**Kick-off: mechanical scorpion building kit**

Our shops want a gift kit that does something once it is built. We will make a hand-cranked scorpion automaton, put together by the buyer from stud-compatible bricks. It is for ages six and up, and should look like an antique machine: dark, with plenty of bright gold metal-look ornament.

We mould toy bricks and own the common plate and brick tools. These hold 0.02 mm on fits. We have no assembly staff, so pieces leave loose in bags. Plan for 30,000 kits a year at a middle price: cost matters, but the ornament sells it.

What it must do:
- One crank moves the tail and both pincers together, in either direction. No batteries.
- Children crank at 60 to 120 turns a minute. Even then, no more than 45 strokes a minute, so that it looks alive.
- The tail rocks through at least 8° and each pincer swings at least 15°, after play.
- The handle needs less than 5 N.
- Tail, pincers, fingers and legs can be posed by hand and stay put, on a living-room shelf, for years.

Limits:
- In its display pose, with the crank turning: 220 mm long, 180 mm wide, 190 mm high.
- 300 g and 450 pieces at most.
- Built and taken apart by hand, without glue or tools.
- EN 71 toy safety.

It must fit the bricks people already own:

| Interface | Size, mm |
|---|---|
| Stud pitch | 8 |
| Stud seat | 4.8 |
| Plate / brick height | 3.2 / 9.6 |
| Pin hole | 4.9 |
| Cross axle | 4.7 |
| Bar | 3.2 |
| Small ball | 5.9 |

The pincers carry nothing.

# The design

**What the brief asks of the mechanism**

There are two kinds of joint. Driven ones must run freely. Posed ones must hold a weight by friction for years. The loads are small, so play, friction and creep decide more than strength does.

**1. Three turns of the crank for one stroke**

At 120 turns a minute, a direct drive gives 120 strokes and a 2:1 gear gives 60. Both miss the limit of 45. An 8-tooth gear on a 24-tooth gear gives 40. At module 1 their centres lie (8 + 24)/2 = 16 mm apart, which is two studs. Two 16-tooth gears need the same 16 mm and carry the motion on to a third axle, so all three axles fit the holes of one 1x8 brick.

The pinion's teeth are shifted outward by 0.5 to relieve undercut, and the wheel's inward by as much, so the centres stay put. Only 0.9 mm is left between the pinion's cross hole and its tooth roots. It is therefore tough PA6, running on acetal.

**2. Eccentrics, because the arms have no weight to bring them back**

A plain cam only pushes. The pincers swing level, so a cam would need return springs. A crank pin would interrupt the through axle. An eccentric in a closed strap pushes and pulls, and the axle runs through it.

The throw is 3 mm in a 13 mm sheave, which leaves 6.5 - 3 - 2.35 = 1.15 mm beside the axle. The strap sweeps 6.5 + 1.8 + 3 = 11.3 mm and clears the next axle's bush by 16 - 3.6 - 11.3 = 1.1 mm. A throw of 4 mm in a 15 mm sheave would hit that bush.

**3. The tail: a lever through the rear wall**

The tail strap rocks a lever with two 24 mm arms. It leaves through a gap in the rear wall, and an upright 40 mm link joins it to the tail root, 27.5 mm from the root's pivot. The lever's end travels 6.3 mm, so the tail rocks 6.3/27.5 = 0.23 rad, or 13°. Play of 0.2 mm in seven joints, counted twice at the lever's pivot, leaves 4.7/27.5 = 0.17 rad, or 10°.

Suppose the tail's whole 0.33 N hung 50 mm ahead of its pivot, which is further than it does. That is 17 N mm, 0.6 N in the link, about 2 N mm at the eccentric and under 1 N mm at the crank. Friction will be most of what the hand feels.

**4. The pincers: a bell crank through the deck**

The second strap works a bell crank with two 16 mm arms. A cross axle on its upper arm passes under the body and carries a ball at each end. Two push rods run from these to the shoulders, 16 mm from their posts. The stroke of 6.1 mm gives 6.1/16 = 0.38 rad, or 22°.

- Five plain joints lose about 0.2 mm each. That leaves 5.1/16, or 18°.
- The rod ends' leaves press lightly on their balls, so the rods add no play.
- Half bushes between the rod ends set each rod's length: 35.8 mm on the left and 39.6 mm on the right. The builder just pushes them home.
- The bell crank stands 0.3 mm from the tail lever's nose when both are square, and it leans back by 9°. Its back is therefore hollowed by 0.6 mm.

**5. Box, deck and pedestals**

The box is 10 x 8 studs. The deck is 12 studs wide, because the shoulder posts stand 36 mm from the middle, outside the box walls. Over the crank it ends at the wall: carried on above the grip, it would clear it by only 38.4 - 18.6 - 8 - 3.85 = 7.95 mm and could pinch a fingertip.

The body rests on two pedestals, not on its legs. Eight clipped hips, each with its foot 30 mm out, would hold up only about 8 x 2.5/30 = 0.7 N, too little for body and tail with the link's pull on top. The pedestals also leave 12.8 mm under the body for the pincers' cross axle.

**6. A short crank, and a foot under the box**

The crank axle lies 18.6 mm above the underside of the floor, and the grip is 7.7 mm thick. If the box stood on its floor, an 8 mm crank would leave only 18.6 - 8 - 3.85 = 6.75 mm above the table, and a fingertip needs 12 mm. The box therefore stands on two cross bars, each a 1x12 plate under a 1x8 brick. They lift it by 12.8 mm, so 19.55 mm are free above the table and 16 mm above the bars' studs. A 16 mm crank would leave 11.55 mm, and strike the hose.

The bars reach 48 mm to each side. On its floor alone, 32 mm to each side, the box would tip at 2.5 N x 32/22 = 3.6 N on the grip, less than the handle may need. On the bars, which bring its weight to 2.6 N, it takes 2.6 x 48/6 = 21 N at the middle of the grip, and 2.6 x 48/16 = 7.8 N at its outer end.

The axle overhangs the wall, with the middle of the grip 22 mm out. If a hand leans on it with 20 N, the bending stress is 20 x 22/6.9 mm³ = 64 MPa. That is near the yield of acetal, so this axle alone is glass-filled nylon. At the grip's outer end it is 20 x 32/6.9 = 93 MPa, and moist nylon of this kind breaks at about 110, so it must be load-tested there.

**7. Balls where there is weight, clips where there is little**

- **Legs:** a leg of 1.3 g at 30 mm loads its hip with 0.4 N mm. A clip on a 3.2 mm bar holds an estimated 2 to 3 N mm, which is ample when new.
- **Tail:** its first posed joint needs about 7 N mm, so clips would droop. It gets 5.9 mm balls, 0.1 mm larger than their seats, in sockets with two spring jaws. I estimate 23 N mm.
- **Material:** the jaws stay strained for years, so the sockets of the tail and the short fingers, and the tail's balls, are polycarbonate. The gap between the jaws ends in half an ellipse, which leaves no notch at their roots.
- **Wrists:** a 9.5 mm ball allows jaws 6.2 mm long, against 4.4 mm at most on the tail. These can be ABS.
- **Short fingers:** a wider gap leaves thinner, softer jaws, so that the finger gives before the wrist does.

**8. Tight holes that bend and do not stretch**

A round 3.16 mm bore on a 3.2 mm bar strains its wall by up to 0.04/3.2 = 1.25%. In ABS that is up to 27 MPa at first, and the strain stays for good. The bores are therefore oval: 0.04 mm tight between two flats and clear beside them. Cross holes likewise pinch two tips of the axle and clear the other two. Studs are 4.86 mm in 4.8 mm seats.

**9. Ornament that is also bricks**

Wheels, dishes, horns and nozzles are ABS, vacuum-metallised under gold lacquer. Seats and bores are made wider, and the horns' pegs thinner, to leave room for the coat. The chain between two tail segments is of loose links, so it folds with the joint.

**Making**

390 pieces x 30,000 kits is 11.7 million pieces a year, so everything but the hose and chain is injection moulded.

- **Plates, bricks, tiles:** ABS, two-plate moulds, 1.5 mm walls, 0.6° draft.
- **Slopes:** cored to an even skin.
- **Holed bricks, bushes, shoulders:** side cores for the holes.
- **Axles:** acetal, but glass-filled nylon for the crank's, parted along their length.
- **Gears, eccentrics:** acetal, with the pinion in PA6. Gated on the hub, away from the running faces.
- **Sockets:** split moulds, gated away from the jaws.
- **Claws:** polypropylene, which bends before it snaps.
- **Bought:** corrugated PE hose, 7 x 4.9 mm, cut to length; gilt plastic chain.

There are no cables. The hose is trim.

**Assembly by the buyer**

1. The foot's two bars, floor and first course of walls.
2. Gears, eccentrics, straps and bushes between the two holed bricks, pressed on as one unit.
3. Upper courses, with the lever and bell crank; stop axles join them to the straps.
4. Hose, pipe, ribbed bar, crank and front wheel.
5. Deck, cross axle with its balls, grey rock plates and shoulder posts.
6. Push rods. Each shoulder is pressed over its post, then swung until its ball snaps into the rod.
7. Body, head and back ornaments.
8. Tail, built apart, then pinned to the body and the link.
9. Legs, then pincers.

For service, the same joints are meant to pull apart by hand.

**Check against the brief**

| Target | Verdict |
|---|---|
| One crank, either direction, no batteries | Met |
| 45 strokes a minute at most | Met: 40 at 120 turns |
| Tail 8° | Met: 13°, about 10° after play |
| Pincers 15° | Met: about 18° after play |
| Handle under 5 N | To be tested: friction decides |
| Poses hold for years | To be tested. Stretched out backward, the tail needs about 9 N mm; after creep, at the worst tolerance, about 10 may remain. The wrists' load, and what creep leaves of the grip of ABS clips and wrists, must be worked out |
| 220 x 180 x 190 mm | Met: about 200 x 160 x 183 through the stroke, with the foot |
| 300 g | Met by estimate: 263 g, of which the foot is 11 g |
| 450 pieces | Met: 390 |
| Brick interfaces | Met as drawn: pitch 8, seat 4.8, plate 3.2, brick 9.6, pin hole 4.9, axle 4.7, bar 3.2, ball 5.9 mm |
| No glue or tools | None is called for; the chain's split end links are closed by hand. Building and taking apart are to be tested with children, as the tightest hubs may need about 20 N |
| EN 71 | To be tested, above all the pyramids' 0.3 mm tips, the gold coat and the gap between crank and hose |
| 30,000 a year, middle price | Moulding suits the volume; not costed. About 120 moulded shapes is a lot of tooling, so tool and piece costs must be worked out and the client asked for a target price |

Trade-offs, and what stays open:
- The box is light and can slide as it is cranked. Pulling up on the grip lifts its near side at 2.6 x 48/(48 + 54) = 1.2 N. The other hand must therefore steady it; whether that suits the client is still to be asked.
- The hose's loop hangs about 2 mm from the crank's sweep. It is soft and gives way, but whether a fingertip can be nipped there has to be tested. If so, the loop must be led 12 mm clear.
- Where the deck ends at the wall, the right hind leg can be bent down into the crank's sweep. It has to be posed clear of it, or the crank knocks it out of its pose. Its mount needs a stop, which isn't in the model yet.
- There is no clutch. If the motion is blocked, balls slip or bricks part. A test must show that nothing breaks first.
- The fits rely on 0.02 mm. At 0.1 mm they would be loose or stuck.
- The narrow gaps in the tail's sockets let its three segments swing only about 9 to 15° to each side.
- The ribbed bar on the left wall may yield at about 3.5 N on its free end. A second clip brick must be added to hold that end.

design.py (build123d, millimetres) builds the pieces and their assembly, and ends with product, the parts list, where each made piece names the folder of its shop programs. Its other words: bodies: what moves as one, the first standing still; joins: how the copies of a body hold; joints: a tree, each at 0 in the pose drawn; flexible: thin and springy; loops: pins that close a linkage; couples: gears, screws, belts and cables; order: each copy with the way it comes from, and how far; show: about six seconds of the product at work; slings: cloth or cord fast to two bodies; yearly: how many are made in a year; spec: the ratings, loads, sizes and flows of such a product; drives: what moves each axis; tools: tool points with their payload. Part 1 of 3:

FILE: design.py
"""Machinery Scorpion: a hand-cranked automaton of moulded, stud-compatible bricks.

The crank turns three geared axles in the box. One eccentric rocks the tail through a lever and
an upright link; another swings both pincer arms through a bell crank and two push rods.
Tail segments, wrists, fingers and legs are posed by hand and stay by friction.
There is no clutch: if the motion is blocked, the balls slip or the bricks part.
"""
from collections import Counter, defaultdict, namedtuple
from contextlib import contextmanager
from functools import cache, partial
from math import acos, atan2, cos, degrees, dist, radians, sin, sqrt, tan

from build123d import *


# The brick standard: 8 mm grid, 4.8 stud seat, 4.9 pin hole, 4.7 cross axle, 3.2 bar, 5.9 tow ball
PITCH, PLATE, BRICK, PLAY = 8, 3.2, 9.6, 0.2
# Fits, on the diameter; brick moulds hold 0.02 here. A closed hole grips on two opposite lands and is clear elsewhere, so its wall bends and isn't stretched
GRIP = 0.06  # studs, slit pins and clips
PINCH, EASE, OVAL = 0.04, 0.05, 0.14  # axles and bars: tight between the lands, and clear beside them; they slide at 4 to 20 N, under 11 MPa
LACQUER, COAT = 0.015, 0.01  # the coat of a plated piece, and what of it reaches into seats and bores, which leave room for it
SEAT_D, SEAT_H = 4.8, 2.0
STUD_D, STUD_H, STUD_BORE = SEAT_D + GRIP, 1.7, 3.0
WALL, ROOF, FLANGE = 1.5, 1.2, 1.6
TUBE_D, TUBE_BORE, POST_D = 6.51, 4.6, 3.2
HOLE_D, HOLE_Z, RECESS_D, RECESS_H = 4.9, 5.8, 5.8, 0.8
JOURNAL_D, TIGHT_D, HEAD_D, HEAD_H, PIN_BORE = HOLE_D - PLAY, HOLE_D + GRIP, 5.6, 0.7, 2.8
BARB, SLIT_W, SLIT_L = 0.3, 1.2, 6.2
AXLE_D, AXLE_ARM, CROSS_D = JOURNAL_D, 1.84, JOURNAL_D + EASE
BEAM_W, BEAM_T, SLEEVE_D, RING_D, HALF_T, FLUTE = 7.7, 7.8, 7.2, 7.5, 3.8, 1.8
BAR_D = 3.2
CLIP_D, CLIP_T, CLIP_MOUTH, CLIP_TIP, FORK_GAP = 5.2, 3.2, 3.0, 1.8, 3.4
RELIEF_D, RELIEF_BACK = 2.6, 0.9  # behind a clip's bore: its jaws are longer for it, and bend by 1.5% at most as the bar goes in
BALL_D, NECK_D = 5.9, 3
PRELOAD = 0.1  # a ball is so much larger than its seat. Tail and wrist balls snap in at about 20 N and hold about 23 N mm; the tail's weight asks 7
# Sockets: ball, thickness and width; gap between the jaws at their rims and at their roots, length of the jaws, and how much narrower than the ball the way in is
# In polycarbonate the gap ends in half an ellipse, `arch` long, so that the jaws have no notch at their roots
Socket = namedtuple("Socket", "ball thick width rims roots length catch arch", defaults=(0,))
END_SOCKET = Socket(BALL_D, 5.6, 7.8, 3.5, 3.7, 4.4, 0.3, arch=2.3)
SIDE_SOCKET = END_SOCKET._replace(roots=4.1, length=4.0)
FINGER_SOCKET = SIDE_SOCKET._replace(thick=5, rims=4.8, roots=4.9)  # wide and soft: the finger swings far, and gives before the wrist does
WRIST_SOCKET = Socket(9.5, 6.8, 12.4, 7.2, 7.4, 6.2, 0.4)
DRAFT, ROUND_STEP = 0.6, 0.8

# Reach of bars, balls and sockets from the middle of their plates
BALL_REACH, SOCKET_REACH, SIDE_SOCKET_REACH = 12.8, 13.6, 8.6
HANDLE_REACH, MOUNT_REACH, TOP_CLIP_Z = 9, 6.9, 6.3
HINGE_EYE, LUG_DROP, PIVOT_RISE = (12, 2.8), 4.3, 9.6
CURVE_H, CURVE_LIP = 6.6, 2.0
SMALL_H, SMALL_LIP = 5.4, 2.1
SKIN, CHANNEL_W = 0.95, 2.6  # the wall under a slope, and the cores between the studs of an inverted one

# Box and deck
BOX_X, BOX_Y, DECK_Y = 40, 32, 48
DECK_Z = 14 * PLATE
BASE_H = PLATE + BRICK  # the foot. Heights are given from the underside of the box's floor, and the finished kit is raised by this
TRIM_Y, TRIM_PIN_L = BOX_Y + 4, 12
AXLE_Z, WHEEL_Z, LEVER_Z = (level * PLATE + HOLE_Z for level in (4, 5, 9))
FRONT_WHEEL_D, FRONT_HUB_L = 43, 10
HOSE_D, HOSE_RIB = 7, 2.3
HOSE_RUN = [(16, -37.5, 20.3), (8, -40, 18.3), (0, -42, 18.3), (-5, -43, 21), (-8, -43, 26.5), (-6.5, -42, 32), (0, -39, 34.5), (8, -36.6, 34.6)]
PIPE_D, PIPE_BEND, PIPE_X, PIPE_LOW = 7.4, 7, (12, 36), 17
SIDE_CLIP_Z = 5.6

# Drive
CRANK_X, TAIL_AXLE_X, ARM_AXLE_X = -24, -8, 8
CRANK_R, GRIP_L = 8, 19.8
GRIP_RECESS = 2
MODULE, PRESSURE, BACKLASH, TEETH_W = 1, 20, 0.16, 5
PINION, WHEEL, TWIN, SHIFT = 8, 24, 16, 0.5
THROW, SHEAVE_D, SHEAVE_W, STRAP_L = 3, 13, 5.8, 2 * PITCH
LEVER_X, LEVER_ARM, LINK_L = -36, 24, 40
BELL_X, BELL_ARM = -4, 2 * PITCH
WAIST_DEPTH, WAIST_R, WAIST_RISE = 0.6, 16, 3  # a hollow in the bell crank's back, where the tail lever's nose and its strap pass
ROD_END_L, ROD_SLEEVE_L, ROD_EYE_D, BALL_STAND, JOINER_L = 2 * PITCH, 8.4, 3, 6, 10
LEAF_T, LEAF_W, LEAF_PRESS = 1.2, 5.6, 0.03
# A push rod's ends are pushed home on its axle against the half bushes between them, which set its length
RODS = {"left": ("Axle 2", ["plated"]), "right": ("Axle 3", ["plated", "black"])}
CRANK_ANGLE, TAIL_AXLE_ANGLE, ARM_AXLE_ANGLE = 90, -7.5, -26.25

# Body
FLOOR_Z = 18 * PLATE
BACK_Z = FLOOR_Z + PLATE
BACK_TILT, RUMP_TILT, JAW_TURN = 19, 52, 30
HOOD_TOP, HOOD_FOOT, HOOD_H = 11.8, 7, 5
HOOD_CLIP, RUMP_CLIP = (1.0, -6.3), (4.3, -5.6)
SPOKED_D, SPOKED_H, DISC_D, SPOKED_STAND, DISC_STAND = 26.4, 6, 20, 7.0, 8.5
SAX_LEAN, SAX_BELL_TURN, SAX_PEG = 29, 12, (-9.4, 0)

# Legs: x of the mount, plates under it, turn of the mount, then the slopes of thigh, shin and foot, and the foot's twist
THIGH_L, HOLDER_L, HOLDER_SLOT, ANKLE_NECK, ANKLE_BAR, COLLAR_L, CLAW_L = 16, 12, 4.9, 3.3, 8.4, 7, 11
LEGS = [(12, 0, 7, 50, -83, -24, 9), (4, 0, -1, 48, -84, -22, -2), (-4, 1, -5, 51, -87, -36, -4), (-12, 2, -35, 56, -83, -9, -14)]
FOOT_LIFT = {"left leg 1": 10}  # this foot lies higher, clear of the stud under it

# Arms: turn of the palm to the left, of the long finger inward, and of the short finger upward
SHOULDER_X, SHOULDER_Y, ARM_Z = 28, 36, 60.1
ELBOW_L, ELBOW_HOLE = 10, 6
POST_Z, THRUST_D, END_FLOAT = DECK_Z + 2 * PLATE, 7, 0.05
WRIST_L, WRIST_REACH, PALM_STUD_Z, PALM_RISE = 16.5, 12, 6.8, 5
ARMS = {"left": (23, 4, 3), "right": (20, 12, 1)}
LONG_L, LONG_STUB, LONG_RIM = 55, 8.5, -0.8
SHORT_L, SHORT_STEM_Z, SHORT_TURN, KNUCKLE_NECK, KNUCKLE_SKEW, KNUCKLE_L = 32, 2.8, 36, 7.4, 48, 4
DISH_D, DISH_H, STAR_WHEEL_D, STAR_D = 24, 6.4, 15, 13

# Tail: slopes of the three segments and the stinger
TAIL_X = -36
SLOPES = (54, 20, -31, -9)
STING_DROP, STING_GRIP, STING_X, SHIELD_T, SHIELD_TIP, SHIELD_WINDOW = 5.0, 10.7, 15, 2.6, 17, (-12.4, 3.7)
WIRE_D, LINK_R, CHAIN_LINK_L, CHAIN_LINKS, CHAIN_EYE, CHAIN_SAG = 1.2, 1.5, 8.2, 5, (4.6, 4.2), 4.0

FOOT = (Align.CENTER, Align.CENTER, Align.MIN)
CUT = Mode.SUBTRACT
UP, DOWN, AHEAD, BEHIND, LEFT, RIGHT = (0, 0, 1), (0, 0, -1), (1, 0, 0), (-1, 0, 0), (0, 1, 0), (0, -1, 0)
ALONG_X, ALONG_Y = (0, 90, 0), (-90, 0, 0)


# ---------------------------------------------------------------- features that the pieces share
# `wider` is added to the radius of a bore or stud: room for a coat, or the toolmaker's correction of a side core

def span(n):
    return n * PITCH - PLAY


def grid(n, m=1, z=0):
    return [((i - (n - 1) / 2) * PITCH, (j - (m - 1) / 2) * PITCH, z) for i in range(n) for j in range(m)]


def polar(r, angle):
    return r * cos(radians(angle)), r * sin(radians(angle))


def lean(depth):
    """How far a drafted wall of that depth leans."""
    return depth * tan(radians(DRAFT))


def outline(points):
    """A polygon that faces +z, whichever way its points run."""
    clockwise = sum((b[0] - a[0]) * (b[1] + a[1]) for a, b in zip(points, [*points[1:], points[0]])) > 0
    with BuildSketch() as sketch:
        with BuildLine():
            Polyline(*(points[::-1] if clockwise else points), close=True)
        make_face()
    return sketch.sketch


def both_sides(half):
    """A closed outline from its half on the +y side."""
    return [*half, *[(x, -y) for x, y in reversed(half) if y]]


def turned(profile):
    """A body of revolution about Z from (radius, z) points."""
    with BuildPart() as part:
        revolve(Plane.XZ * outline(profile), Axis.Z)
    return part.part


def drafted(length, width, above, below=0):
    """A block that narrows both ways from its parting face at z = 0."""
    with BuildPart() as part:
        for reach in (above, -below):
            if reach:
                with BuildSketch():
                    Rectangle(length, width)
                extrude(amount=reach, taper=DRAFT)
    return part.part


def studs(points, hollow=0, rotation=(0, 0, 0), wider=0):
    """Studs on the piece in hand; a hollow one is cored so deep from its top."""
    with Locations(*[Location(point, rotation) for point in points]):
        Cylinder(STUD_D / 2 + wider, STUD_H, align=FOOT)
        if hollow:
            with Locations((0, 0, STUD_H - hollow)):
                Cone(STUD_BORE / 2 - lean(hollow), STUD_BORE / 2, hollow, align=FOOT, mode=CUT)


@cache
def room(n, m, depth=SEAT_H):
    # The hollow under n x m studs: a straight seat, draft above it, and the tubes or posts that grip
    rise = depth - SEAT_H
    with BuildPart() as part:
        Box(span(n) - 2 * WALL, span(m) - 2 * WALL, SEAT_H, align=FOOT)
        if rise > 0.01:
            extrude(part.faces().sort_by(Axis.Z)[-1], rise, taper=DRAFT)
        outer = (TUBE_D if m > 1 else POST_D) / 2
        flank = [(outer, 0), (outer, SEAT_H), (outer + lean(rise), depth)] if rise > 0.01 else [(outer, 0), (outer, depth)]
        bore = [(TUBE_BORE / 2 - lean(depth + 1), depth), (TUBE_BORE / 2, 0)] if m > 1 else [(0, depth), (0, 0)]
        if n > 1:
            with Locations(*grid(n - 1, max(m - 1, 1))):
                add(turned(flank + bore), mode=CUT)
    return part.part


@cache
def oval(grip):
    """The section of a bore that is so wide between its two flats, which lie toward +y and -y."""
    with BuildSketch() as sketch:
        SlotOverall(grip + OVAL, grip)
    return sketch.sketch


@cache
def oval_bore(grip, depth):
    with BuildPart() as part:
        extrude(oval(grip), depth)
    return part.part


def bar_bore(depth, wider=0):
    return oval_bore(BAR_D - PINCH + 2 * wider, depth)


def seat(point=(0, 0, 0), depth=STUD_H + 0.05, wider=0):
    """A seat for one stud."""
    with Locations(point):
        add(oval_bore(SEAT_D + 2 * wider, depth), mode=CUT)


@cache
def pin_hole(length=BEAM_T, draft=False, wider=0):
    """A pin hole with a recess at each end; with draft it widens from its middle."""
    r, wide, end = HOLE_D / 2 + wider, RECESS_D / 2 + wider, length / 2
    half = [(r + lean(end) * draft, end - RECESS_H), (wide - lean(2 * RECESS_H) * draft, end - RECESS_H), (wide, end), (wide, end + 1), (0, end + 1)]
    return turned([*[(x, -z) for x, z in reversed(half)], *[(r, 0)] * draft, *half])


@cache
def pin_tip(length):
    """Two barbs that ramp both ways, and just fill a pin hole when they are pressed together."""
    r = HOLE_D / 2
    with BuildPart() as part:
        with Locations((0, BARB), (0, -BARB)):
            add(turned([(0, -length), (r - BARB, -length), (r, 0.2 - length), (r, -0.5), (r - 0.4, 0), (0, 0)]))
        Cylinder(PIN_BORE / 2, BEAM_T, mode=CUT)
    return part.part


def barbs(place, length=RECESS_H):
    """Slits the pin in hand along X, and barbs both prongs. The tip lies at that place and points along its Z."""
    with Locations(place):
        add(pin_tip(length))
        Box(HEAD_D, SLIT_W, 2 * (SLIT_L - RECESS_H + length), mode=CUT)


@cache
def cross():
    """The section of a cross axle."""
    with BuildSketch() as sketch:
        Rectangle(PITCH, AXLE_ARM)
        Rectangle(AXLE_ARM, PITCH)
        Circle(AXLE_D / 2, mode=Mode.INTERSECT)
    return sketch.sketch


@cache
def cross_hole(length=2 * PITCH, wider=0):
    """It pinches the two tips of an axle that lie along X, and clears the other tips and all flanks. Its middle takes a bar."""
    with BuildPart() as part:
        for turn, tips in ((0, AXLE_D - PINCH), (90, CROSS_D)):
            with BuildSketch():
                Rectangle(PITCH, AXLE_ARM + EASE + 2 * wider, rotation=turn)
                Circle(tips / 2 + wider, mode=Mode.INTERSECT)
            extrude(amount=length / 2, both=True)
        with Locations(Location((0, 0, -length / 2), (0, 0, 45))):
            add(bar_bore(length, wider))
    return part.part


@cache
def sunk_cross_hole():
    """A cross hole with a lead-in recess at each end of a full beam."""
    with BuildPart() as part:
        add(cross_hole())
        for turn in (0, 180):
            with Locations(Rot(turn, 0, 0) * Pos(0, 0, BEAM_T / 2 - 1)):
                Cone(CROSS_D / 2 + 0.1, CROSS_D / 2 + 0.5, 2, align=FOOT)
    return part.part


@cache
def clip_throat():
    """What is cut from a clip: the bore for a bar, the relief behind it and a flared mouth toward +x."""
    with BuildSketch() as sketch:
        Circle((BAR_D - GRIP) / 2)
        with Locations((-RELIEF_BACK, 0)):
            Circle(RELIEF_D / 2)
        add(outline(both_sides([(0, CLIP_MOUTH / 2), (CLIP_TIP - 0.6, CLIP_MOUTH / 2), (CLIP_TIP, CLIP_MOUTH / 2 + 0.12), (CLIP_TIP, CLIP_D), (CLIP_D, CLIP_D)])))
    return sketch.sketch


@cache
def clip_ring():
    """The outside of a clip: an even wall round bore and relief."""
    with BuildSketch() as sketch:
        Circle(CLIP_D / 2)
        with Locations((-RELIEF_BACK, 0)):
            Circle((CLIP_D - BAR_D + RELIEF_D) / 2)
    return sketch.sketch


@cache
def clip(stem, width=BAR_D):
    """A clip about Z with its mouth toward +x and a stem behind it."""
    with BuildPart() as part:
        with BuildSketch():
            add(clip_ring())
            Rectangle(stem, width, align=(Align.MAX, Align.CENTER))
            add(clip_throat(), mode=CUT)
        extrude(amount=CLIP_T / 2, both=True)
    return part.part


@cache
def clip_post(height):
    """An upright clip for a bar along Y at that height; it strips off its core."""
    with BuildPart() as part:
        add(drafted(CLIP_D + 2 * lean(height), CLIP_T + 2 * lean(height), height + CLIP_TIP))
        with BuildSketch(Plane((0, 0, height), x_dir=UP, z_dir=LEFT)):
            Circle(CLIP_D)
            Circle(CLIP_D / 2, mode=CUT)
            Rectangle(CLIP_D, 2 * CLIP_D, align=(Align.MIN, Align.CENTER), mode=Mode.INTERSECT)
            add(clip_throat())
        extrude(amount=CLIP_T, both=True, mode=CUT)
    return part.part


@cache
def tow_ball(neck):
    """A tow ball with its neck toward -x."""
    with BuildPart() as part:
        Sphere(BALL_D / 2)
        Cylinder(NECK_D / 2, neck, rotation=(0, -90, 0), align=FOOT)
    return part.part


@cache
def socket(size, back):
    """Two spring jaws at +y and -y round a ball at the origin, which snaps in along a trough from +x.
    The ball bears only on the four rims, far from the axis of the squeeze, so that friction has a long arm in every direction."""
    r, tip, root = size.ball / 2, 0.42 * size.ball, 0.2 * size.ball
    bed, trough, clear = r - PRELOAD / 2, r - size.catch / 2, r + EASE / 2
    lip, heel = (sqrt(radius ** 2 - trough ** 2) for radius in (bed, clear))
    flank = [(-heel, size.rims / 2), (lip + 0.3, size.rims / 2), (tip + 0.1, r - 0.3)]
    with BuildSketch() as gap:
        if size.arch:
            add(outline(both_sides([(size.arch - size.length, size.rims / 2), *flank])))
            with Locations((size.arch - size.length, 0)):
                Ellipse(size.arch, size.roots / 2)
        else:
            add(outline(both_sides([(-size.length, size.roots / 2), (root + 0.2 - size.length, size.roots / 2), *flank])))
            fillet(gap.vertices().group_by(Axis.X)[0], root)
    with BuildPart() as part:
        with BuildSketch():
            add(outline(both_sides([(-back, size.width / 2), (tip - 1.2, size.width / 2), (tip, size.width / 2 - 0.15)])))
            add(gap.sketch, mode=CUT)
        extrude(amount=size.thick / 2, both=True, taper=DRAFT if size.thick > 6 else 0)
        with BuildSketch():
            with BuildLine():
                RadiusArc((-clear, 0), (-heel, trough), clear)
                Line((-heel, trough), (-lip, trough))
                RadiusArc((-lip, trough), (lip, trough), bed)
                Polyline((lip, trough), (tip - 0.6, trough), (tip + 0.1, trough + 0.15), (tip + 0.1, 0), (-clear, 0))
            make_face()
        revolve(axis=Axis.X, mode=CUT)
    return part.part


def tube(stations):
    """A smooth round bar in the XY plane through (x, y, diameter) stations."""
    with BuildLine() as path:
        Spline(*[s[:2] for s in stations])
    rings = [Wire.make_circle(d / 2, Plane((x, y, 0), x_dir=UP, z_dir=path.edge().tangent_at(path.edge().param_at_point((x, y, 0))))) for x, y, d in stations]
    return Solid.make_loft(rings)


def star(outer, inner):
    return outline([polar(inner if k % 2 else outer, 36 * k) for k in range(10)])


# ---------------------------------------------------------------- plates, bricks and tiles

@cache
def make_tile(n, m, height=PLATE):
    with BuildPart() as part:
        add(drafted(span(n), span(m), height))
        add(room(n, m, height - ROOF), mode=CUT)
    return part.part


@cache
def make_brick(n, m, height=BRICK):
    with BuildPart() as part:
        add(make_tile(n, m, height))
        studs(grid(n, m, height))
    return part.part


def make_plate(n, m):
    return make_brick(n, m, PLATE)


@cache
def square_plate(n, m):
    """A plate with upright sides, for pieces whose mould parts at half height."""
    with BuildPart() as part:
        Box(span(n), span(m), PLATE, align=FOOT)
        add(room(n, m), mode=CUT)
        studs(grid(n, m, PLATE))
    return part.part


CORNER_STUDS = [(0, 0), (PITCH, 0), (0, PITCH)]


def make_corner_plate():
    with BuildPart() as part:
        arms = [Pos(PITCH / 2, 0), Location((0, PITCH / 2, 0), (0, 0, 90))]
        with Locations(*arms):
            add(drafted(span(2), span(1), PLATE))
        with Locations(*arms):
            Box(span(2) - 2 * WALL, span(1) - 2 * WALL, SEAT_H, align=FOOT, mode=CUT)
            Cylinder(POST_D / 2, SEAT_H, align=FOOT)
        studs([(x, y, PLATE) for x, y in CORNER_STUDS])
    return part.part


def make_holed_brick(n):
    with BuildPart() as part:
        add(drafted(span(n), span(1), BRICK))
        add(room(n, 1), mode=CUT)
        with Locations(*[Location((x, 0, HOLE_Z), ALONG_Y) for x, _, _ in grid(max(n - 1, 1))]):
            add(pin_hole(), mode=CUT)
        if n > 1:  # the ends are cored out
            with Locations(*[(side * (span(n) / 2 - WALL - 1.5), 0, SEAT_H) for side in (1, -1)]):
                add(drafted(2.8, SEAT_D - 0.2, BRICK - SEAT_H - ROOF), mode=CUT)
        studs(grid(n, 1, BRICK), hollow=STUD_H)
    return part.part


SIDE_STUDS = [(x, PITCH / 2, z) for x, _, _ in grid(2) for z in (4, 12)]


def make_side_stud_brick():
    with BuildPart() as part:
        add(drafted(span(2), span(1), 5 * PLATE))
        add(room(2, 1), mode=CUT)
        with Locations(*grid(2, 1, SEAT_H)):
            add(drafted(SEAT_D - 0.2, SEAT_D - 0.2, 5 * PLATE - SEAT_H - ROOF), mode=CUT)
        studs(grid(2, 1, 5 * PLATE))
        with Locations((0, PITCH / 2, 0)):
            Box(span(2) - 0.4, 0.5, 5 * PLATE, align=(Align.CENTER, Align.MAX, Align.MIN))
        studs(SIDE_STUDS, hollow=STUD_H, rotation=ALONG_Y)
    return part.part


def make_clip_brick():
    with BuildPart() as part:
        add(make_brick(1, 1))
        with Locations(Plane((0, PITCH - 4.4, SIDE_CLIP_Z), x_dir=UP, z_dir=LEFT)):
            add(clip_post(4.4))
    return part.part


def bracket_studs(n, up):
    return [(x, span(1) / 2 + FLANGE, 4 if up else PLATE - 4) for x, _, _ in grid(n)]


def make_bracket(n, up, wider=0):
    with BuildPart() as part:
        add(square_plate(n, 1))
        with BuildSketch(Plane((0, span(1) / 2, bracket_studs(n, up)[0][2]), x_dir=AHEAD, z_dir=LEFT)):
            Rectangle(span(n), PITCH)
        extrude(amount=FLANGE)
        with BuildSketch(Plane.YZ):  # draft on the flange's inner face
            root, end = (PLATE, PITCH) if up else (0, PLATE - PITCH)
            add(outline([(span(1) / 2, root), (span(1) / 2 + 0.1, end), (span(1) / 2, end)]))
        extrude(amount=span(n), both=True, mode=CUT)
        with Locations((0, 0, PLATE / 2)):
            add(drafted(span(n), 3 * PITCH, PITCH, PITCH), mode=Mode.INTERSECT)
        studs(bracket_studs(n, up), hollow=STUD_H, rotation=ALONG_Y, wider=wider)
    return part.part


def make_hose_guard():
    with BuildPart() as part:
        add(square_plate(1, 1))
        with Locations((0, (WALL - span(1)) / 2, 0)):
            add(drafted(span(1), WALL, 0, 4.4))
    return part.part


@cache
def round_foot(height=PLATE):
    r = span(1) / 2 - 0.2
    with BuildPart() as part:
        add(turned([(0, 0), (r - 0.3, 0), (r - 0.3, ROUND_STEP), (r, ROUND_STEP), (r, height), (0, height)]))
        seat(depth=SEAT_H)
    return part.part


def make_round_tile():
    return round_foot()


def make_round_plate():
    with BuildPart() as part:
        add(round_foot())
        studs([(0, 0, PLATE)])
        Cylinder(STUD_BORE / 2, BRICK, align=FOOT, mode=CUT)
    return part.part


def make_eye():
    r = span(1) / 2 - 0.2
    with BuildPart() as part:
        with BuildSketch(Plane.XZ):
            with BuildLine():
                Polyline((0.4, 4.4), (0, 4.4), (0, 0), (r, 0), (r, 1.6))
                RadiusArc((r, 1.6), (0.4, 4.4), -3.6)
            make_face()
        revolve(axis=Axis.Z)
        seat()
    return part.part


def make_nozzle():
    r = span(1) / 2 - 0.1
    with BuildPart() as part:
        add(turned([(0, 0), (r, 0), (r - 0.05, 4.2), (2.4, 4.2), (2.33, 9.4), (1.4, 9.4), (1.3, 4), (0, 4)]))
        seat(depth=SEAT_H, wider=COAT)
    return part.part


def make_pyramid():
    with BuildPart() as part:
        Box(span(1), span(1), FLANGE, align=FOOT)
        with BuildSketch(Plane.XY.offset(FLANGE)):
            Rectangle(span(1), span(1))
        with BuildSketch(Plane.XY.offset(2 * PLATE)):
            Rectangle(0.3, 0.3)
        loft(ruled=True)
        add(room(1, 1), mode=CUT)
    return part.part


def make_arch_tile():
    with BuildPart() as part:
        with BuildSketch(Plane.YZ):
            with Locations((0, 2.8)):
                RectangleRounded(span(1), 5.6, 2.7)
            Rectangle(span(1), 2.8, align=(Align.CENTER, Align.MIN))
        extrude(amount=PITCH, both=True)
        add(drafted(span(1), span(1), PITCH), mode=Mode.INTERSECT)
        add(room(1, 1, 3.8), mode=CUT)
    return part.part


def make_clip_tile(n):
    """The clip stands on the last stud place and holds a bar along Y."""
    with BuildPart() as part:
        add(make_tile(n, 1))
        with Locations(grid(n, 1, PLATE)[-1]):
            add(clip_post(TOP_CLIP_Z - PLATE))
    return part.part


def make_point_tile():
    half, tip = span(2) / 2, span(3) / 2
    with BuildPart() as part:
        extrude(outline(both_sides([(-tip, half), (tip - half + 0.3, half), (tip, 0.3)])), PLATE - 0.9, dir=UP)
        extrude(part.faces().sort_by(Axis.Z)[-1], 0.9, taper=15)
        with Locations((-PITCH / 2, 0)):
            add(room(2, 2), mode=CUT)
        with Locations(*[Location((PITCH + 0.6, side * 4.6), (0, 0, -side * 45)) for side in (1, -1)]):
            Box(5.2, 5.2, 1.6, align=FOOT, mode=CUT)
    return part.part


# ---------------------------------------------------------------- slopes

def sloped(profile, n, m):
    """A side profile run across m studs, with draft."""
    with BuildPart() as part:
        extrude(Plane.XZ * profile, m * PITCH, both=True)
        add(drafted(span(n), span(m), 2 * BRICK, 2 * BRICK), mode=Mode.INTERSECT)
    return part.part


def hollow(profile, m, x=0, z=0):
    # The room in a slope over one row of m studs, up to an even skin
    with BuildPart() as part:
        with Locations(Location((x, 0, z), (0, 0, 90))):
            add(room(m, 1, BRICK))
        extrude(Plane.XZ * Pos(0, -SKIN) * profile, m * PITCH, both=True, mode=Mode.INTERSECT)
    return part.part


def make_small_slope(m):
    half = span(1) / 2
    profile = outline([(-half, 0), (half, 0), (half, SMALL_LIP), (-half, SMALL_H)])
    with BuildPart() as part:
        add(sloped(profile, 1, m))
        add(hollow(profile, m), mode=CUT)
    return part.part


def make_ridge_slope():
    half, inner = span(2) / 2, span(2) / 2 - WALL
    with BuildPart() as part:
        add(sloped(outline([(-half, 0), (half, 0), (half, 1.8), (0, BRICK), (-half, 1.8)]), 2, 2))
        with BuildPart(mode=CUT):
            add(room(2, 2, BRICK))
            extrude(Plane.XZ * outline([(-inner, 0), (inner, 0), (inner, 1.9), (0, BRICK - 1.5), (-inner, 1.9)]), PITCH, both=True, mode=Mode.INTERSECT)
    return part.part


@cache
def curve_profile():
    half = span(2) / 2
    with BuildSketch() as sketch:
        with BuildLine():
            Polyline((-half, CURVE_H), (-half, PLATE), (0.1, PLATE), (0.1, 0), (half, 0), (half, CURVE_LIP))
            TangentArc((-half, CURVE_H), (half, CURVE_LIP), tangent=AHEAD)
        make_face()
    return sketch.sketch


def make_curved_slope(m):
    with BuildPart() as part:
        add(sloped(curve_profile(), 2, m))
        for x, z in ((-PITCH / 2, PLATE), (PITCH / 2, 0)):
            add(hollow(curve_profile(), m, x, z), mode=CUT)
    return part.part


def make_wedge(side):
    """A curved slope whose low end is cut to a point on the +y (side 1) or the -y side."""
    half, wide = span(2) / 2, span(1) / 2
    with BuildPart() as part:
        add(sloped(curve_profile(), 2, 1))
        extrude(outline([(-PITCH, wide + 1), (-PITCH, -wide - 1), (0, -wide - 1), (half + 0.9, wide), (half + 0.9, wide + 1)]), BRICK, dir=UP, taper=DRAFT, mode=Mode.INTERSECT)
        add(hollow(curve_profile(), 1, -PITCH / 2, PLATE), mode=CUT)
        with Locations(Location((4.4, -0.5), (0, 0, 45))):  # the notch in the cut face
            add(drafted(2.8, 5.2, 2.4), mode=CUT)
        if side < 0:
            mirror(about=Plane.XZ, mode=Mode.REPLACE)
    return part.part


BELLY_CORES = [(-14.4, -10.4, -PLATE), (-8.4, -1.2, -PLATE), (1.5, 6.4, 0)]  # from x, to x, and the top face there


def belly_studs(n, m):
    return [(x, y, -PLATE if x < 0 else 0) for x, y, _ in grid(n, m)]


def make_inverted_slope(n, m):
    half, deep = span(n) / 2, 2 * PLATE if n == 2 else BRICK
    heel = [(-half, -deep)] if n == 2 else [(-half, -2 * PLATE), (1 - half + 5, -2 * PLATE), (1 - half + 5.1, -deep)]
    with BuildSketch() as profile:
        with BuildLine():
            Polyline((half, -1.6), (half, 0), (0.1, 0), (0.1, -PLATE), (-half, -PLATE), *heel)
            TangentArc(heel[-1], (half, -1.6), tangent=AHEAD)
        make_face()
    with BuildPart() as part:
        add(sloped(profile.sketch, n, m))
        if n == 2:  # cored from above, between the studs and through them
            with BuildPart(mode=CUT):
                add(drafted(CHANNEL_W, span(m) - 2 * WALL, 0, deep))
                if m > 1:
                    add(drafted(span(n) - 2 * WALL, CHANNEL_W, 0, deep))
                with Locations((0, 0, ROOF)):
                    add(sloped(profile.sketch, n, m), mode=Mode.INTERSECT)
        else:  # cored through the openings in its belly and heel, and from above where the belly is shut
            for x0, x1, top in BELLY_CORES:
                with Locations(((x0 + x1) / 2, 0, -deep)):
                    add(drafted(x1 - x0, SEAT_D + 0.2, deep + top - ROOF), mode=CUT)
            with Locations((PITCH + 0.5, 0)):
                add(drafted(1.8, SEAT_D, 0, 4.2), mode=CUT)
        for point, core in zip(belly_studs(n, m), [1.7] * m + [2.0] * m if n == 2 else [0, 0, 0, 2.2]):
            studs([point], hollow=STUD_H + core)
    return part.part


# ---------------------------------------------------------------- plates with balls, sockets, bars and eyes

def make_joint_plate(ball, cup):
    """Plate 1x2 with a tow ball at its -x end, a socket at its +x end, or both."""
    with BuildPart() as part:
        add(square_plate(2, 1))
        if ball:
            with Locations(Location((-BALL_REACH, 0, PLATE / 2), (0, 0, 180))):
                add(tow_ball(BALL_REACH - PITCH + 1))
        if cup:
            with Locations((SOCKET_REACH, 0, PLATE / 2)):
                add(socket(END_SOCKET, SOCKET_REACH - PITCH - 0.1))
            with Locations((PITCH, 0, 0)):
                Box(0.6, span(1), PLATE, align=FOOT)
    return part.part


def make_side_socket_plate(size):
    with BuildPart() as part:
        add(square_plate(2, 1))
        with Locations(Location((0, SIDE_SOCKET_REACH, PLATE / 2), (0, 0, 90))):
            add(socket(size, SIDE_SOCKET_REACH - PITCH / 2 - 0.1))
        with Locations((0, PITCH / 2, 0)):
            Box(span(1), 0.6, PLATE, align=FOOT)
    return part.part


PALM_STUDS = [(side * span(2) / 2, 0, PALM_STUD_Z) for side in (1, -1)]


def make_wrist_brick(wider=0):
    with BuildPart() as part:
        with Locations((0, 0, BRICK / 2)):
            add(drafted(span(2), span(1), BRICK / 2, BRICK / 2))
        add(room(2, 1, BRICK - ROOF), mode=CUT)
        studs(grid(2, 1, BRICK))
        with Locations(Location((0, WRIST_REACH, BRICK / 2), (0, 0, 90))):
            add(socket(WRIST_SOCKET, WRIST_REACH - span(1) / 2 + 0.2))
        for point, turn in zip(PALM_STUDS, (90, -90)):
            with Locations(Location(point, (0, turn, 0))):
                Cylinder(STUD_D / 2 + wider, 0.4)
            studs([point], hollow=STUD_H, rotation=(0, turn, 0), wider=wider)
    return part.part


def make_handle_plate():
    with BuildPart() as part:
        add(square_plate(2, 1))
        with Locations((0, HANDLE_REACH, PLATE / 2)):
            Cylinder(BAR_D / 2, span(2), rotation=ALONG_X)
            with GridLocations(FORK_GAP + 1.6, 0, 2, 1):  # the webs are higher than a clip's mouth, and keep it on the bar
                Box(1.6, HANDLE_REACH - 3, PLATE, align=(Align.CENTER, Align.MAX, Align.CENTER))
    return part.part


def make_leg_mount():
    with BuildPart() as part:
        Cylinder(span(1) / 2, PLATE, align=FOOT)
        with Locations((MOUNT_REACH, 0, PLATE / 2)):
            Cylinder(BAR_D / 2, FORK_GAP + 2.4, rotation=ALONG_Y)
            with GridLocations(0, FORK_GAP + 1.2, 1, 2):
                Box(MOUNT_REACH - 2, 1.2, 2.6, align=(Align.MAX, Align.CENTER, Align.CENTER))
        seat(depth=SEAT_H)
        studs([(0, 0, PLATE)], hollow=STUD_H)
    return part.part


def make_hinge_plate(wider=0):
    x, z = HINGE_EYE
    with BuildPart() as part:
        with Locations((x, 0, z)):
            Cylinder(BEAM_W / 2, BEAM_T, rotation=ALONG_Y)
            add(drafted(2 * PITCH, BEAM_T, BEAM_W, BEAM_W), mode=Mode.INTERSECT)
        with Locations((PITCH + 0.5, 0, 0)):
            Box(3, BEAM_T - 0.4, PLATE, align=FOOT)
        add(square_plate(2, 2))
        with Locations(Location((x, 0, z), ALONG_Y)):
            add(cross_hole(wider=wider), mode=CUT)
    return part.part


def make_lug_plate():
    # Plate 1x2 with a thin eye hanging under the -y half of its +x stud
    with BuildPart() as part:
        with Locations((PITCH / 2, -HALF_T / 2 - 0.05, -LUG_DROP)):
            Cylinder(BEAM_W / 2 - 0.1, HALF_T, rotation=ALONG_Y)
            Box(BEAM_W - 0.2, HALF_T, LUG_DROP, align=FOOT)
            with Locations((0, 0, LUG_DROP)):
                add(drafted(BEAM_W - 0.2, HALF_T, 0, 2 * BEAM_W), mode=Mode.INTERSECT)
            Cylinder(HOLE_D / 2, PITCH, rotation=ALONG_Y, mode=CUT)
        add(drafted(span(2), span(1), PLATE))
        with Locations((-PITCH / 2, 0)):
            add(room(1, 1), mode=CUT)
        studs([(-PITCH / 2, 0, PLATE)])
        studs([(PITCH / 2, 0, PLATE)], hollow=STUD_H + 1.6)
    return part.part


def make_centre_plate():
    # Plate 1x2 that sits on one stud in its middle
    with BuildPart() as part:
        add(drafted(span(2), span(1), PLATE))
        seat(depth=SEAT_H)
        with Locations((5.05, 0), (-5.05, 0)):
            Box(2.7, SEAT_D, SEAT_H, align=FOOT, mode=CUT)
        studs(grid(2, 1, PLATE))
    return part.part


def make_pivot_bracket():
    # Tile 1x2 with two upright eyes on an axis along X
    thick = 3.7
    with BuildPart() as part:
        for side in (1, -1):
            with BuildPart():
                with BuildSketch(Plane.YZ.offset(side * (span(2) - thick) / 2)):
                    with Locations((0, PIVOT_RISE)):
                        Circle(BEAM_W / 2)
                    Rectangle(BEAM_W, PIVOT_RISE, align=(Align.CENTER, Align.MIN))
                extrude(amount=thick / 2, both=True)
                with Locations((side * (span(2) - thick) / 2, 0)):
                    add(drafted(thick, BEAM_W, 2 * PITCH), mode=Mode.INTERSECT)
        add(drafted(span(2), span(1), PLATE))
        add(room(2, 1), mode=CUT)
        with Locations((0, 0, PIVOT_RISE)):
            Cylinder(HOLE_D / 2, 2 * PITCH, rotation=ALONG_X, mode=CUT)
    return part.part


# ---------------------------------------------------------------- axles, pins, gears and levers

@cache
def shaft(length):
    """A cross axle about z = 0, with a lead-in at each end."""
    r, end = AXLE_D / 2 + 0.01, length / 2
    with BuildPart() as part:
        extrude(cross(), end, both=True)
        add(turned([(0, -end), (r - 0.4, -end), (r, 0.4 - end), (r, end - 0.4), (r - 0.4, end), (0, end)]), mode=Mode.INTERSECT)
    return part.part


def make_axle(n):
    return shaft(span(n))


def make_stop_axle():
    with BuildPart() as part:
        add(shaft(span(2)))
        with Locations((0, 0, span(2) / 2 - HEAD_H)):
            Cylinder(HEAD_D / 2, 1.0, align=FOOT)
    return part.part


def make_bush(length=BEAM_T, diameter=SLEEVE_D, wider=0):
    r, waist, end = diameter / 2, CROSS_D / 2 + 0.95, length / 2
    half = [(r - 0.2, end), (r, end - 0.2), (r, end - 1.1), (waist, end - 1.5)]
    with BuildPart() as part:
        add(turned([(0, end), *half, *[(x, -z) for x, z in reversed(half)], (0, -end)]))
        if length > HALF_T:  # four flutes, between the arms of the hole
            with PolarLocations(0, 4), Locations((FLUTE, FLUTE)):
                Box(2, 2, length - 3, align=(Align.MIN, Align.MIN, Align.CENTER), mode=CUT)
        add(cross_hole(wider=wider), mode=CUT)
    return part.part


def make_joiner(wider=0):
    with BuildPart() as part:
        Cylinder(SLEEVE_D / 2, JOINER_L)
        chamfer(part.edges().filter_by(GeomType.CIRCLE), 0.3)
        add(cross_hole(wider=wider), mode=CUT)
    return part.part


def make_pin():
    """A friction pin with a collar in the middle."""
    end = BEAM_T - HEAD_H / 2
    half = [(PIN_BORE / 2, end - RECESS_H), (TIGHT_D / 2, end - RECESS_H), (TIGHT_D / 2, HEAD_H / 2), (HEAD_D / 2, HEAD_H / 2)]
    with BuildPart() as part:
        add(turned([*half, *[(x, -z) for x, z in reversed(half)]]))
        for turn in (0, 180):
            barbs(Rot(turn, 0, 0) * Pos(0, 0, end))
    return part.part


def make_grip_pin():
    """Pressed through the crank arm, below z = 0, up to its head; the grip snaps over its tip and turns on it."""
    r, seat_r, end, middle = JOURNAL_D / 2, (HEAD_D + GRIP / 2) / 2, GRIP_L + PLAY, GRIP_L / 2
    with BuildPart() as part:
        add(turned([(1.15, -HALF_T - 0.9), (3.4, -HALF_T - 0.9), (3.4, -HALF_T), (seat_r, -HALF_T), (seat_r, -0.3), (r, 0), (r, end - GRIP_RECESS),
                    (PIN_BORE / 2, end - GRIP_RECESS), (PIN_BORE / 2 - lean(middle), middle), (1, middle)]))
        barbs(Pos(0, 0, end), GRIP_RECESS)
    return part.part


def make_wheel_pin():
    """Snaps into a pin hole below z = 0, up to its collar; the wheel snaps over its other end and turns on it."""
    r, bore, end = JOURNAL_D / 2, PIN_BORE / 2, FRONT_HUB_L + 2 * PLAY
    with BuildPart() as part:
        add(turned([(bore, RECESS_H - PITCH + 0.1), (TIGHT_D / 2, RECESS_H - PITCH + 0.1), (TIGHT_D / 2, -HEAD_H), (HEAD_D / 2, -HEAD_H), (HEAD_D / 2, 0), (r, 0),
                    (r, end - RECESS_H), (bore, end - RECESS_H), (bore - lean(end), 0)]))
        barbs(Pos(0, 0, end))
        barbs(Location((0, 0, 0.1 - PITCH), (180, 0, 0)))
    return part.part


def make_pivot_pin():
    """A round plate with a collar and a barbed pin. The shoulder snaps over the pin and stands on the collar; the barbs keep it from tipping."""
    r, bore, collar = JOURNAL_D / 2, PIN_BORE / 2, ARM_Z - BEAM_T / 2 - POST_Z
    end = collar + BEAM_T + END_FLOAT
    with BuildPart() as part:
        add(round_foot())
        add(turned([(bore - lean(end), PLATE), (THRUST_D / 2, PLATE), (THRUST_D / 2, collar), (r, collar), (r, end - RECESS_H), (bore, end - RECESS_H)]))
        barbs(Pos(0, 0, end))
    return part.part


def make_pin_connector():
    """A pin hole along Z on a barbed pin along X."""
    with BuildPart() as part:
        with BuildSketch():
            Circle(BEAM_W / 2)
        extrude(amount=BEAM_T / 2, both=True, taper=DRAFT)
        Cylinder(3.2, PITCH / 2, rotation=ALONG_X, align=FOOT)
        with Locations(Rot(*ALONG_X)):
            add(turned([(0, 3.5), (TIGHT_D / 2, 3.5), (TIGHT_D / 2, TRIM_PIN_L - RECESS_H), (PIN_BORE / 2, TRIM_PIN_L - RECESS_H), (PIN_BORE / 2 - 0.1, 4.5), (0, 4.5)]))
        barbs(Location((TRIM_PIN_L, 0, 0), ALONG_X))
        add(pin_hole(), mode=CUT)
    return part.part


def make_gear(teeth, shift=0):
    pitch_r = MODULE * teeth / 2
    base_r, root_r = pitch_r * cos(radians(PRESSURE)), pitch_r + MODULE * (shift - 1.25)
    tip_r = pitch_r + MODULE * min(1 + shift, 1.3)
    involute = lambda r: degrees(tan(acos(base_r / r)) - acos(base_r / r))
    at_base = degrees((MODULE * (1.571 + 2 * shift * tan(radians(PRESSURE))) - BACKLASH / 2) / (2 * pitch_r)) + involute(pitch_r)
    start = max(base_r, root_r)
    flank = [(r, at_base - involute(r)) for r in (start, start + 0.4 * (tip_r - start), tip_r)]
    with BuildSketch() as tooth:
        with BuildLine():
            for side in (1, -1):
                ThreePointArc(*[polar(r, side * a) for r, a in flank])
            Line(polar(tip_r, flank[2][1]), polar(tip_r, -flank[2][1]))
            Polyline(polar(start, flank[0][1]), polar(root_r - 0.4, flank[0][1]), polar(root_r - 0.4, -flank[0][1]), polar(start, -flank[0][1]))
        make_face()
    with BuildPart() as part:
        with BuildSketch():
            Circle(root_r)
            with PolarLocations(0, teeth):
                add(tooth.sketch)
        extrude(amount=TEETH_W / 2, both=True)
        if teeth > PINION:
            with Locations((0, 0, 1.8), (0, 0, -1.8)):
                Cylinder(root_r - 1.4, 1.6, mode=CUT)
        with BuildSketch():
            Circle(min(root_r, SLEEVE_D / 2))
        extrude(amount=BEAM_T / 2, both=True, taper=DRAFT)
        add(cross_hole(), mode=CUT)
    return part.part


def make_eccentric():
    with BuildPart() as part:
        with Locations((THROW, 0)):
            Cylinder(SHEAVE_D / 2, SHEAVE_W)
        with BuildSketch():
            Circle(3.4)
        extrude(amount=BEAM_T / 2, both=True, taper=DRAFT)
        add(cross_hole(), mode=CUT)
        with Locations((THROW + 2.9, 0)):
            Cylinder(2, BEAM_T, mode=CUT)
        with Locations((THROW, 3.8), (THROW, -3.8)):
            Cylinder(1.2, BEAM_T, mode=CUT)
    return part.part


def make_strap():
    with BuildPart() as part:
        with BuildSketch():
            Circle(SHEAVE_D / 2 + 1.8)
            Rectangle(STRAP_L, 4, align=(Align.MIN, Align.CENTER))
            Circle(SHEAVE_D / 2 + 0.1, mode=CUT)
        extrude(amount=SHEAVE_W / 2, both=True)
        with BuildSketch():
            with Locations((STRAP_L, 0)):
                Circle(BEAM_W / 2)
        extrude(amount=BEAM_T / 2, both=True, taper=DRAFT)
        with Locations((STRAP_L, 0)):
            add(sunk_cross_hole(), mode=CUT)
    return part.part


def beam(ends, round_holes, cross_holes, thick=BEAM_T):
    """Arms from the origin to the given ends, with pin holes and cross holes."""
    with BuildPart() as part:
        for end in ends:
            with BuildSketch():
                SlotCenterPoint((end[0] / 2, end[1] / 2), end, BEAM_W)
            extrude(amount=thick / 2, both=True, taper=DRAFT)
        with Locations(*round_holes):
            add(pin_hole(thick, draft=thick > HALF_T), mode=CUT)
        with Locations(*cross_holes):
            add(sunk_cross_hole(), mode=CUT)
    return part.part


def make_lever():
    with BuildPart() as part:
        with Locations((-LEVER_ARM, 0)):
            add(beam([(2 * LEVER_ARM, 0)], [(x, 0) for x in range(0, 2 * LEVER_ARM + 1, PITCH) if x != LEVER_ARM], [(LEVER_ARM, 0)]))
    return part.part


def make_link():
    return beam([(LINK_L, 0)], [(x, 0) for x in range(PITCH, LINK_L, PITCH)], [(0, 0), (LINK_L, 0)], HALF_T)


def make_bell_crank():
    with BuildPart() as part:
        add(beam([(BELL_ARM, 0), (0, BELL_ARM)], [(PITCH, 0), (BELL_ARM, 0), (0, PITCH)], [(0, 0), (0, BELL_ARM)]))
        with BuildSketch():
            with Locations((WAIST_DEPTH - BEAM_W / 2 - WAIST_R, WAIST_RISE)):
                Circle(WAIST_R)
        extrude(amount=BEAM_T, both=True, taper=-DRAFT, mode=CUT)
    return part.part


def make_crank_arm():
    with BuildPart() as part:
        with BuildSketch():
            SlotCenterPoint((CRANK_R / 2, 0), (CRANK_R, 0), BEAM_W)
        extrude(amount=HALF_T / 2, both=True, taper=DRAFT)
        with BuildSketch(Plane.XY.offset(HALF_T / 2)):  # the outer face is sunk inside a rim
            SlotCenterPoint((CRANK_R / 2, 0), (CRANK_R, 0), BEAM_W - 1.7)
        extrude(amount=-0.4, mode=CUT)
        add(cross_hole(), mode=CUT)
        with Locations((CRANK_R, 0)):
            Cylinder(HEAD_D / 2, HALF_T, mode=CUT)
    return part.part


def make_crank_grip():
    with BuildPart() as part:
        Cylinder(BEAM_W / 2, GRIP_L)
        Cylinder(HOLE_D / 2, GRIP_L, mode=CUT)
        with Locations((0, 0, GRIP_L / 2), (0, 0, -GRIP_L / 2)):
            Cylinder(RECESS_D / 2, 2 * GRIP_RECESS, mode=CUT)
        with Locations((0, 0, 0), (0, 0, GRIP_RECESS + 0.5 - GRIP_L / 2)):
            add(turned([(BEAM_W / 2 - 0.3, 0), (BEAM_W / 2 + 0.2, 0.5), (BEAM_W / 2 + 0.2, -0.5)]), mode=CUT)
        with BuildSketch(Plane.YZ):  # a slot through the middle
            SlotOverall(5, 1.4, rotation=90)
        extrude(amount=BEAM_W, both=True, mode=CUT)
    return part.part


def make_shoulder(wider=0):
    """A pin hole along Z with two cross-holed sleeves at a right angle."""
    with BuildPart() as part:
        with BuildSketch():
            Circle(BEAM_W / 2)
        extrude(amount=BEAM_T / 2, both=True, taper=DRAFT)
        for way in (ALONG_X, ALONG_Y):
            add(turned([(0, 0), (SLEEVE_D / 2, 0), (SLEEVE_D / 2, ELBOW_L - 0.3), (SLEEVE_D / 2 - 0.3, ELBOW_L), (0, ELBOW_L)]), rotation=way)
            with Locations(Rot(*way) * Pos(0, 0, ELBOW_L)):
                add(cross_hole(2 * ELBOW_HOLE, wider), mode=CUT)
        add(pin_hole(draft=True), mode=CUT)
    return part.part


def make_ball_pin():
    with BuildPart() as part:
        add(tow_ball(BALL_STAND))
        with Locations(Location((-BALL_STAND, 0, 0), ALONG_X)):
            Cone(AXLE_D / 2 + 0.2, NECK_D / 2, 1.4, align=FOOT)
            with Locations((0, 0, -2.5)):
                add(shaft(6))
    return part.part


LEAF_Y = sqrt(BALL_D ** 2 - ROD_EYE_D ** 2) / 2 - LEAF_PRESS


def make_rod_end(wider=0):
    # Two leaves snap over a ball, and their eyes press lightly on it, so that the rod has no play
    r, wide, sleeve, root = ROD_EYE_D / 2, LEAF_W, SLEEVE_D / 2 - 0.2, ROD_SLEEVE_L - ROD_END_L
    with BuildPart() as part:
        with BuildSketch(Plane.XZ):
            Circle(wide / 2)
            Rectangle(0.8 - root, wide, align=(Align.MAX, Align.CENTER))
        extrude(amount=LEAF_Y + LEAF_T, both=True, taper=DRAFT)
        with Locations(Location((-ROD_END_L, 0, 0), ALONG_X)):
            add(turned([(0, 0), (sleeve - 0.4, 0), (sleeve, 0.8), (sleeve, ROD_SLEEVE_L), (sleeve - 0.7, ROD_SLEEVE_L + 0.8), (0, ROD_SLEEVE_L + 0.8)]))
            add(cross_hole(2 * ROD_SLEEVE_L - 0.4, wider), mode=CUT)
        extrude(outline(both_sides([(root + 0.8, LEAF_Y - 0.5), (root + 1.3, LEAF_Y), (r + 0.3, LEAF_Y), (wide / 2 + 0.1, LEAF_Y + 0.3)])), PITCH, both=True, mode=CUT)
        Cylinder(r, PITCH, rotation=ALONG_Y, mode=CUT)
    return part.part


def make_wrist_ball(wider=0):
    with BuildPart() as part:
        Sphere(WRIST_SOCKET.ball / 2)
        Box(2 * PITCH, 2 * PITCH, BEAM_T, mode=Mode.INTERSECT)
        add(cross_hole(wider=wider), mode=CUT)
    return part.part

# ---------------------------------------------------------------- legs

def make_thigh():
    bend = (THIGH_L - 4, 4.6)
    rise, fall = degrees(atan2(bend[1], bend[0])), degrees(atan2(-bend[1], THIGH_L - bend[0]))
    with BuildPart() as part:
        with BuildSketch():
            add(outline([(1.6, 2.3), (bend[0] - 0.6, bend[1] + 1.9), (bend[0] + 1.2, bend[1] + 1.5), (THIGH_L - 0.3, 2.7), (THIGH_L - 2.7, 0.6), (bend[0] - 0.6, bend[1] - 2.3), (2.8, -0.6)]))
            for place in (Rot(0, 0, rise + 180), Location((THIGH_L, 0, 0), (0, 0, fall))):
                with Locations(place):
                    add(clip_ring())
                    add(clip_throat(), mode=CUT)
        extrude(amount=CLIP_T / 2, both=True)
        for side in (1, -1):  # sunk panels on both flanks
            with BuildSketch(Plane.XY.offset(side * CLIP_T / 2)):
                with Locations(Location((7.2, 2.7, 0), (0, 0, rise))):
                    Rectangle(6.5, 1.3)
            extrude(amount=0.6, both=True, mode=CUT)
    return part.part


def make_holder(wider=0):
    """A bar between two cheeks, on a sleeve that takes a bar: shin and foot."""
    wide, high, slot = FORK_GAP + 2.3, 5.2, HOLDER_SLOT
    with BuildPart() as part:
        with BuildSketch(Plane.YZ):
            RectangleRounded(high, wide, 1.9)
        extrude(amount=HOLDER_L)
        Box(slot + 1, high, wide, align=(Align.MIN, Align.CENTER, Align.CENTER))
        Cylinder(high / 2, wide)
        with Locations((slot, 0)):
            Box(2 * PITCH, PITCH, FORK_GAP, align=(Align.MAX, Align.CENTER, Align.CENTER), mode=CUT)
        Cylinder(BAR_D / 2, wide)
        with Locations(Location((slot + 1, 0, 0), ALONG_X)):
            add(bar_bore(HOLDER_L, wider), mode=CUT)
        with Locations((slot + 2, 0)):
            Cylinder(0.7, PITCH, rotation=ALONG_Y, mode=CUT)
    return part.part


def bar(length, lead=0.3):
    r = BAR_D / 2
    return turned([(0, 0), (r, 0), (r, length - lead), (r - lead, length), (0, length)])


def make_clip_bar():
    with BuildPart() as part:
        with BuildSketch():
            add(clip_ring())
            Rectangle(ANKLE_NECK, BAR_D + 0.2, align=(Align.MAX, Align.CENTER))
            add(outline([(-1.2, 1), (CLIP_TIP, 1), (CLIP_TIP, CLIP_D / 2), (0.9, 4.3), (-1.2, 4.3)]))  # the spur stands on one jaw, out to its tip
            add(clip_throat(), mode=CUT)
        extrude(amount=CLIP_T / 2, both=True)
        with Locations(Location((0.1 - ANKLE_NECK, 0, 0), (0, -90, 0))):
            add(bar(ANKLE_BAR))
    return part.part


def make_clip_holder(wider=0):
    with BuildPart() as part:
        add(clip(4.2))
        with Locations(Location((-HOLDER_L, 0, 0), ALONG_X)):
            add(turned([(0, 0), (2.6, 0), (2.6, 6.2), (1.7, 8.6), (0, 8.6)]))
            add(bar_bore(5.7, wider), mode=CUT)
    return part.part


def make_collar():
    with BuildPart() as part:
        Cylinder(2.2, COLLAR_L, rotation=ALONG_X)
        with BuildSketch():
            RectangleRounded(4, 6, 0.6)
        extrude(amount=1.4, both=True)
        for turn in (90, -90):
            with Locations(Rot(0, turn, 0)):
                add(bar(COLLAR_L / 2 + 5))
    return part.part


def make_claw():
    with BuildPart() as part:
        add(tube([(0, 0, 4.5), (2.5, 0.05, 4.2), (5.5, 0.5, 3.3), (8.2, 1.5, 2.3), (CLAW_L - 0.5, 2.8, 1.4)]))
        with Locations((0.3, 0)):
            Box(3, PITCH, PITCH, align=(Align.MAX, Align.CENTER, Align.CENTER), mode=CUT)
        with Locations((CLAW_L - 0.55, 2.77)):
            Sphere(0.76)
        with Locations(Location((1, 0, 0), (0, -90, 0))):
            add(bar(5.4))
    return part.part


# ---------------------------------------------------------------- pincers

def shell_loft(rows, shape, rim):
    """A body along X through rows (x, half width, crown), on a flat rim; shape gives its half section in fractions."""
    with BuildPart() as part:
        for x, half, crown in rows:
            with BuildSketch(Plane.YZ.offset(x)):
                points = [(u * half, rim + v * (crown - rim)) for u, v in shape]
                if len(shape) > 3:
                    add(outline([*points, *[(-y, z) for y, z in reversed(points) if y]]))
                else:
                    with BuildLine():
                        Spline(*points, (-points[1][0], points[1][1]), (-half, rim), tangents=((-0.08, 1), (-0.08, -1)))
                        Line((-half, rim), (half, rim))
                    make_face()
        loft()
    return part.part


def make_long_finger():
    facets = [(1, 0), (0.96, 0.56), (0.66, 0.82), (0, 1)]
    blade = [(5, 7.2, 7.1), (14, 7.9, 7.4), (24, 7.6, 7.1), (34, 6.2, 6.0), (45, 4.1, 3.9), (LONG_L, 1.7, 1.4)]
    root = [(2, 5.4, 6.9), (4, 7.8, 7.6), (8, 8.5, 7.9), (12, 8.6, 8.0), (16, 8.6, 8.0)]
    inside = [(3.4, 4.4, 5.1), (8, 6.0, 5.8), (16, 6.5, 6.1), (24, 6.2, 5.8), (34, 4.8, 4.7), (42, 3.3, 3.2), (50, 1.5, 1.2)]
    with BuildPart() as part:
        add(shell_loft(root, facets, LONG_RIM))
        extrude(Pos(0, 0, 10) * outline(both_sides([(6.4, 0), (7.6, 3.4), (13.5, 5.2), (15, 10), (20, 10)])), -12, taper=DRAFT, mode=CUT)
        add(shell_loft(blade, facets, LONG_RIM))
        with BuildPart(mode=CUT):
            add(shell_loft(inside, facets, LONG_RIM - 0.5))
            with Locations((LONG_L / 2 + 3.5, 0, LONG_RIM - 0.6)):
                add(drafted(LONG_L, 3 * PITCH, BRICK), mode=Mode.INTERSECT)
        with Locations((LONG_L / 2 + 2, 0, LONG_RIM)):
            add(drafted(LONG_L - 0.04, 3 * PITCH, BRICK), mode=Mode.INTERSECT)
        with Locations((2, 0, LONG_RIM)):  # window for the finger clip
            add(drafted(5, 4.4, 4.4), mode=CUT)
        with Locations((LONG_STUB, 0)):
            with Locations((0, 0, 1.15)):
                add(shaft(5))
            add(turned([(0, 1.62), (2.6, 1.62), (2.7, 6.4), (0, 6.4)]))
            add(turned([(0, 3.7), (1.2, 3.7), (1.3, 9), (0, 9)]), mode=CUT)
        with Locations((4.4, 0, 6.55)):
            Cylinder(1.7, 2, align=FOOT, mode=CUT)
        with Locations((22, 0)):
            add(turned([(0, 2), (1.2, 2), (1.26, 6.4), (0, 6.4)]))
    return part.part


def make_short_finger():
    arch = [(1, 0), (0.74, 0.72), (0, 1)]
    outside = [(0, 4.0, 5.8), (4, 4.7, 7.2), (11, 4.5, 7.1), (19, 3.5, 5.5), (26, 2.3, 3.5), (SHORT_L, 0.9, 1.5)]
    spine = [(0.4, 2.2, 6.5), (4, 2.4, 7.7), (11, 2.3, 7.6), (19, 1.8, 6.0), (27, 1.1, 3.5)]
    inside = [(1.3, 3.0, 4.9), (5, 3.5, 6.0), (11, 3.3, 5.9), (19, 2.3, 4.2), (26.5, 1.0, 1.9)]
    with BuildPart() as part:
        add(shell_loft(outside, arch, 0))
        add(shell_loft(spine, arch, 0.5))
        add(shell_loft(inside, arch, -0.3), mode=CUT)
        with Locations((6, 0), (12.5, 0)):
            add(turned([(0, 2.2), (1.2, 2.2), (1.25, 6.3), (0, 6.3)]))
        with Locations(Location((0.5, 0, SHORT_STEM_Z), (0, -90, 0))):
            add(bar(KNUCKLE_L + 0.5))
    return part.part


def make_finger_clip(wider=0):
    with BuildPart() as part:
        add(clip(LONG_STUB - 2.6, CLIP_T - 0.2))
        with Locations(Location((-LONG_STUB, 0, 0), ALONG_Y)):
            Cylinder(SLEEVE_D / 2, CLIP_T)
            add(cross_hole(wider=wider), mode=CUT)
    return part.part


def make_knuckle(wider=0):
    with BuildPart() as part:
        with Locations(Rot(0, 0, KNUCKLE_SKEW + 180)):
            add(tow_ball(KNUCKLE_NECK - 1.5))
        with Locations(Location((*polar(KNUCKLE_NECK, KNUCKLE_SKEW), 0), ALONG_X)):
            Cylinder(3, KNUCKLE_L)
            with Locations((0, 0, -KNUCKLE_L / 2 - 0.3)):
                add(bar_bore(KNUCKLE_L + 0.6, wider), mode=CUT)
    return part.part
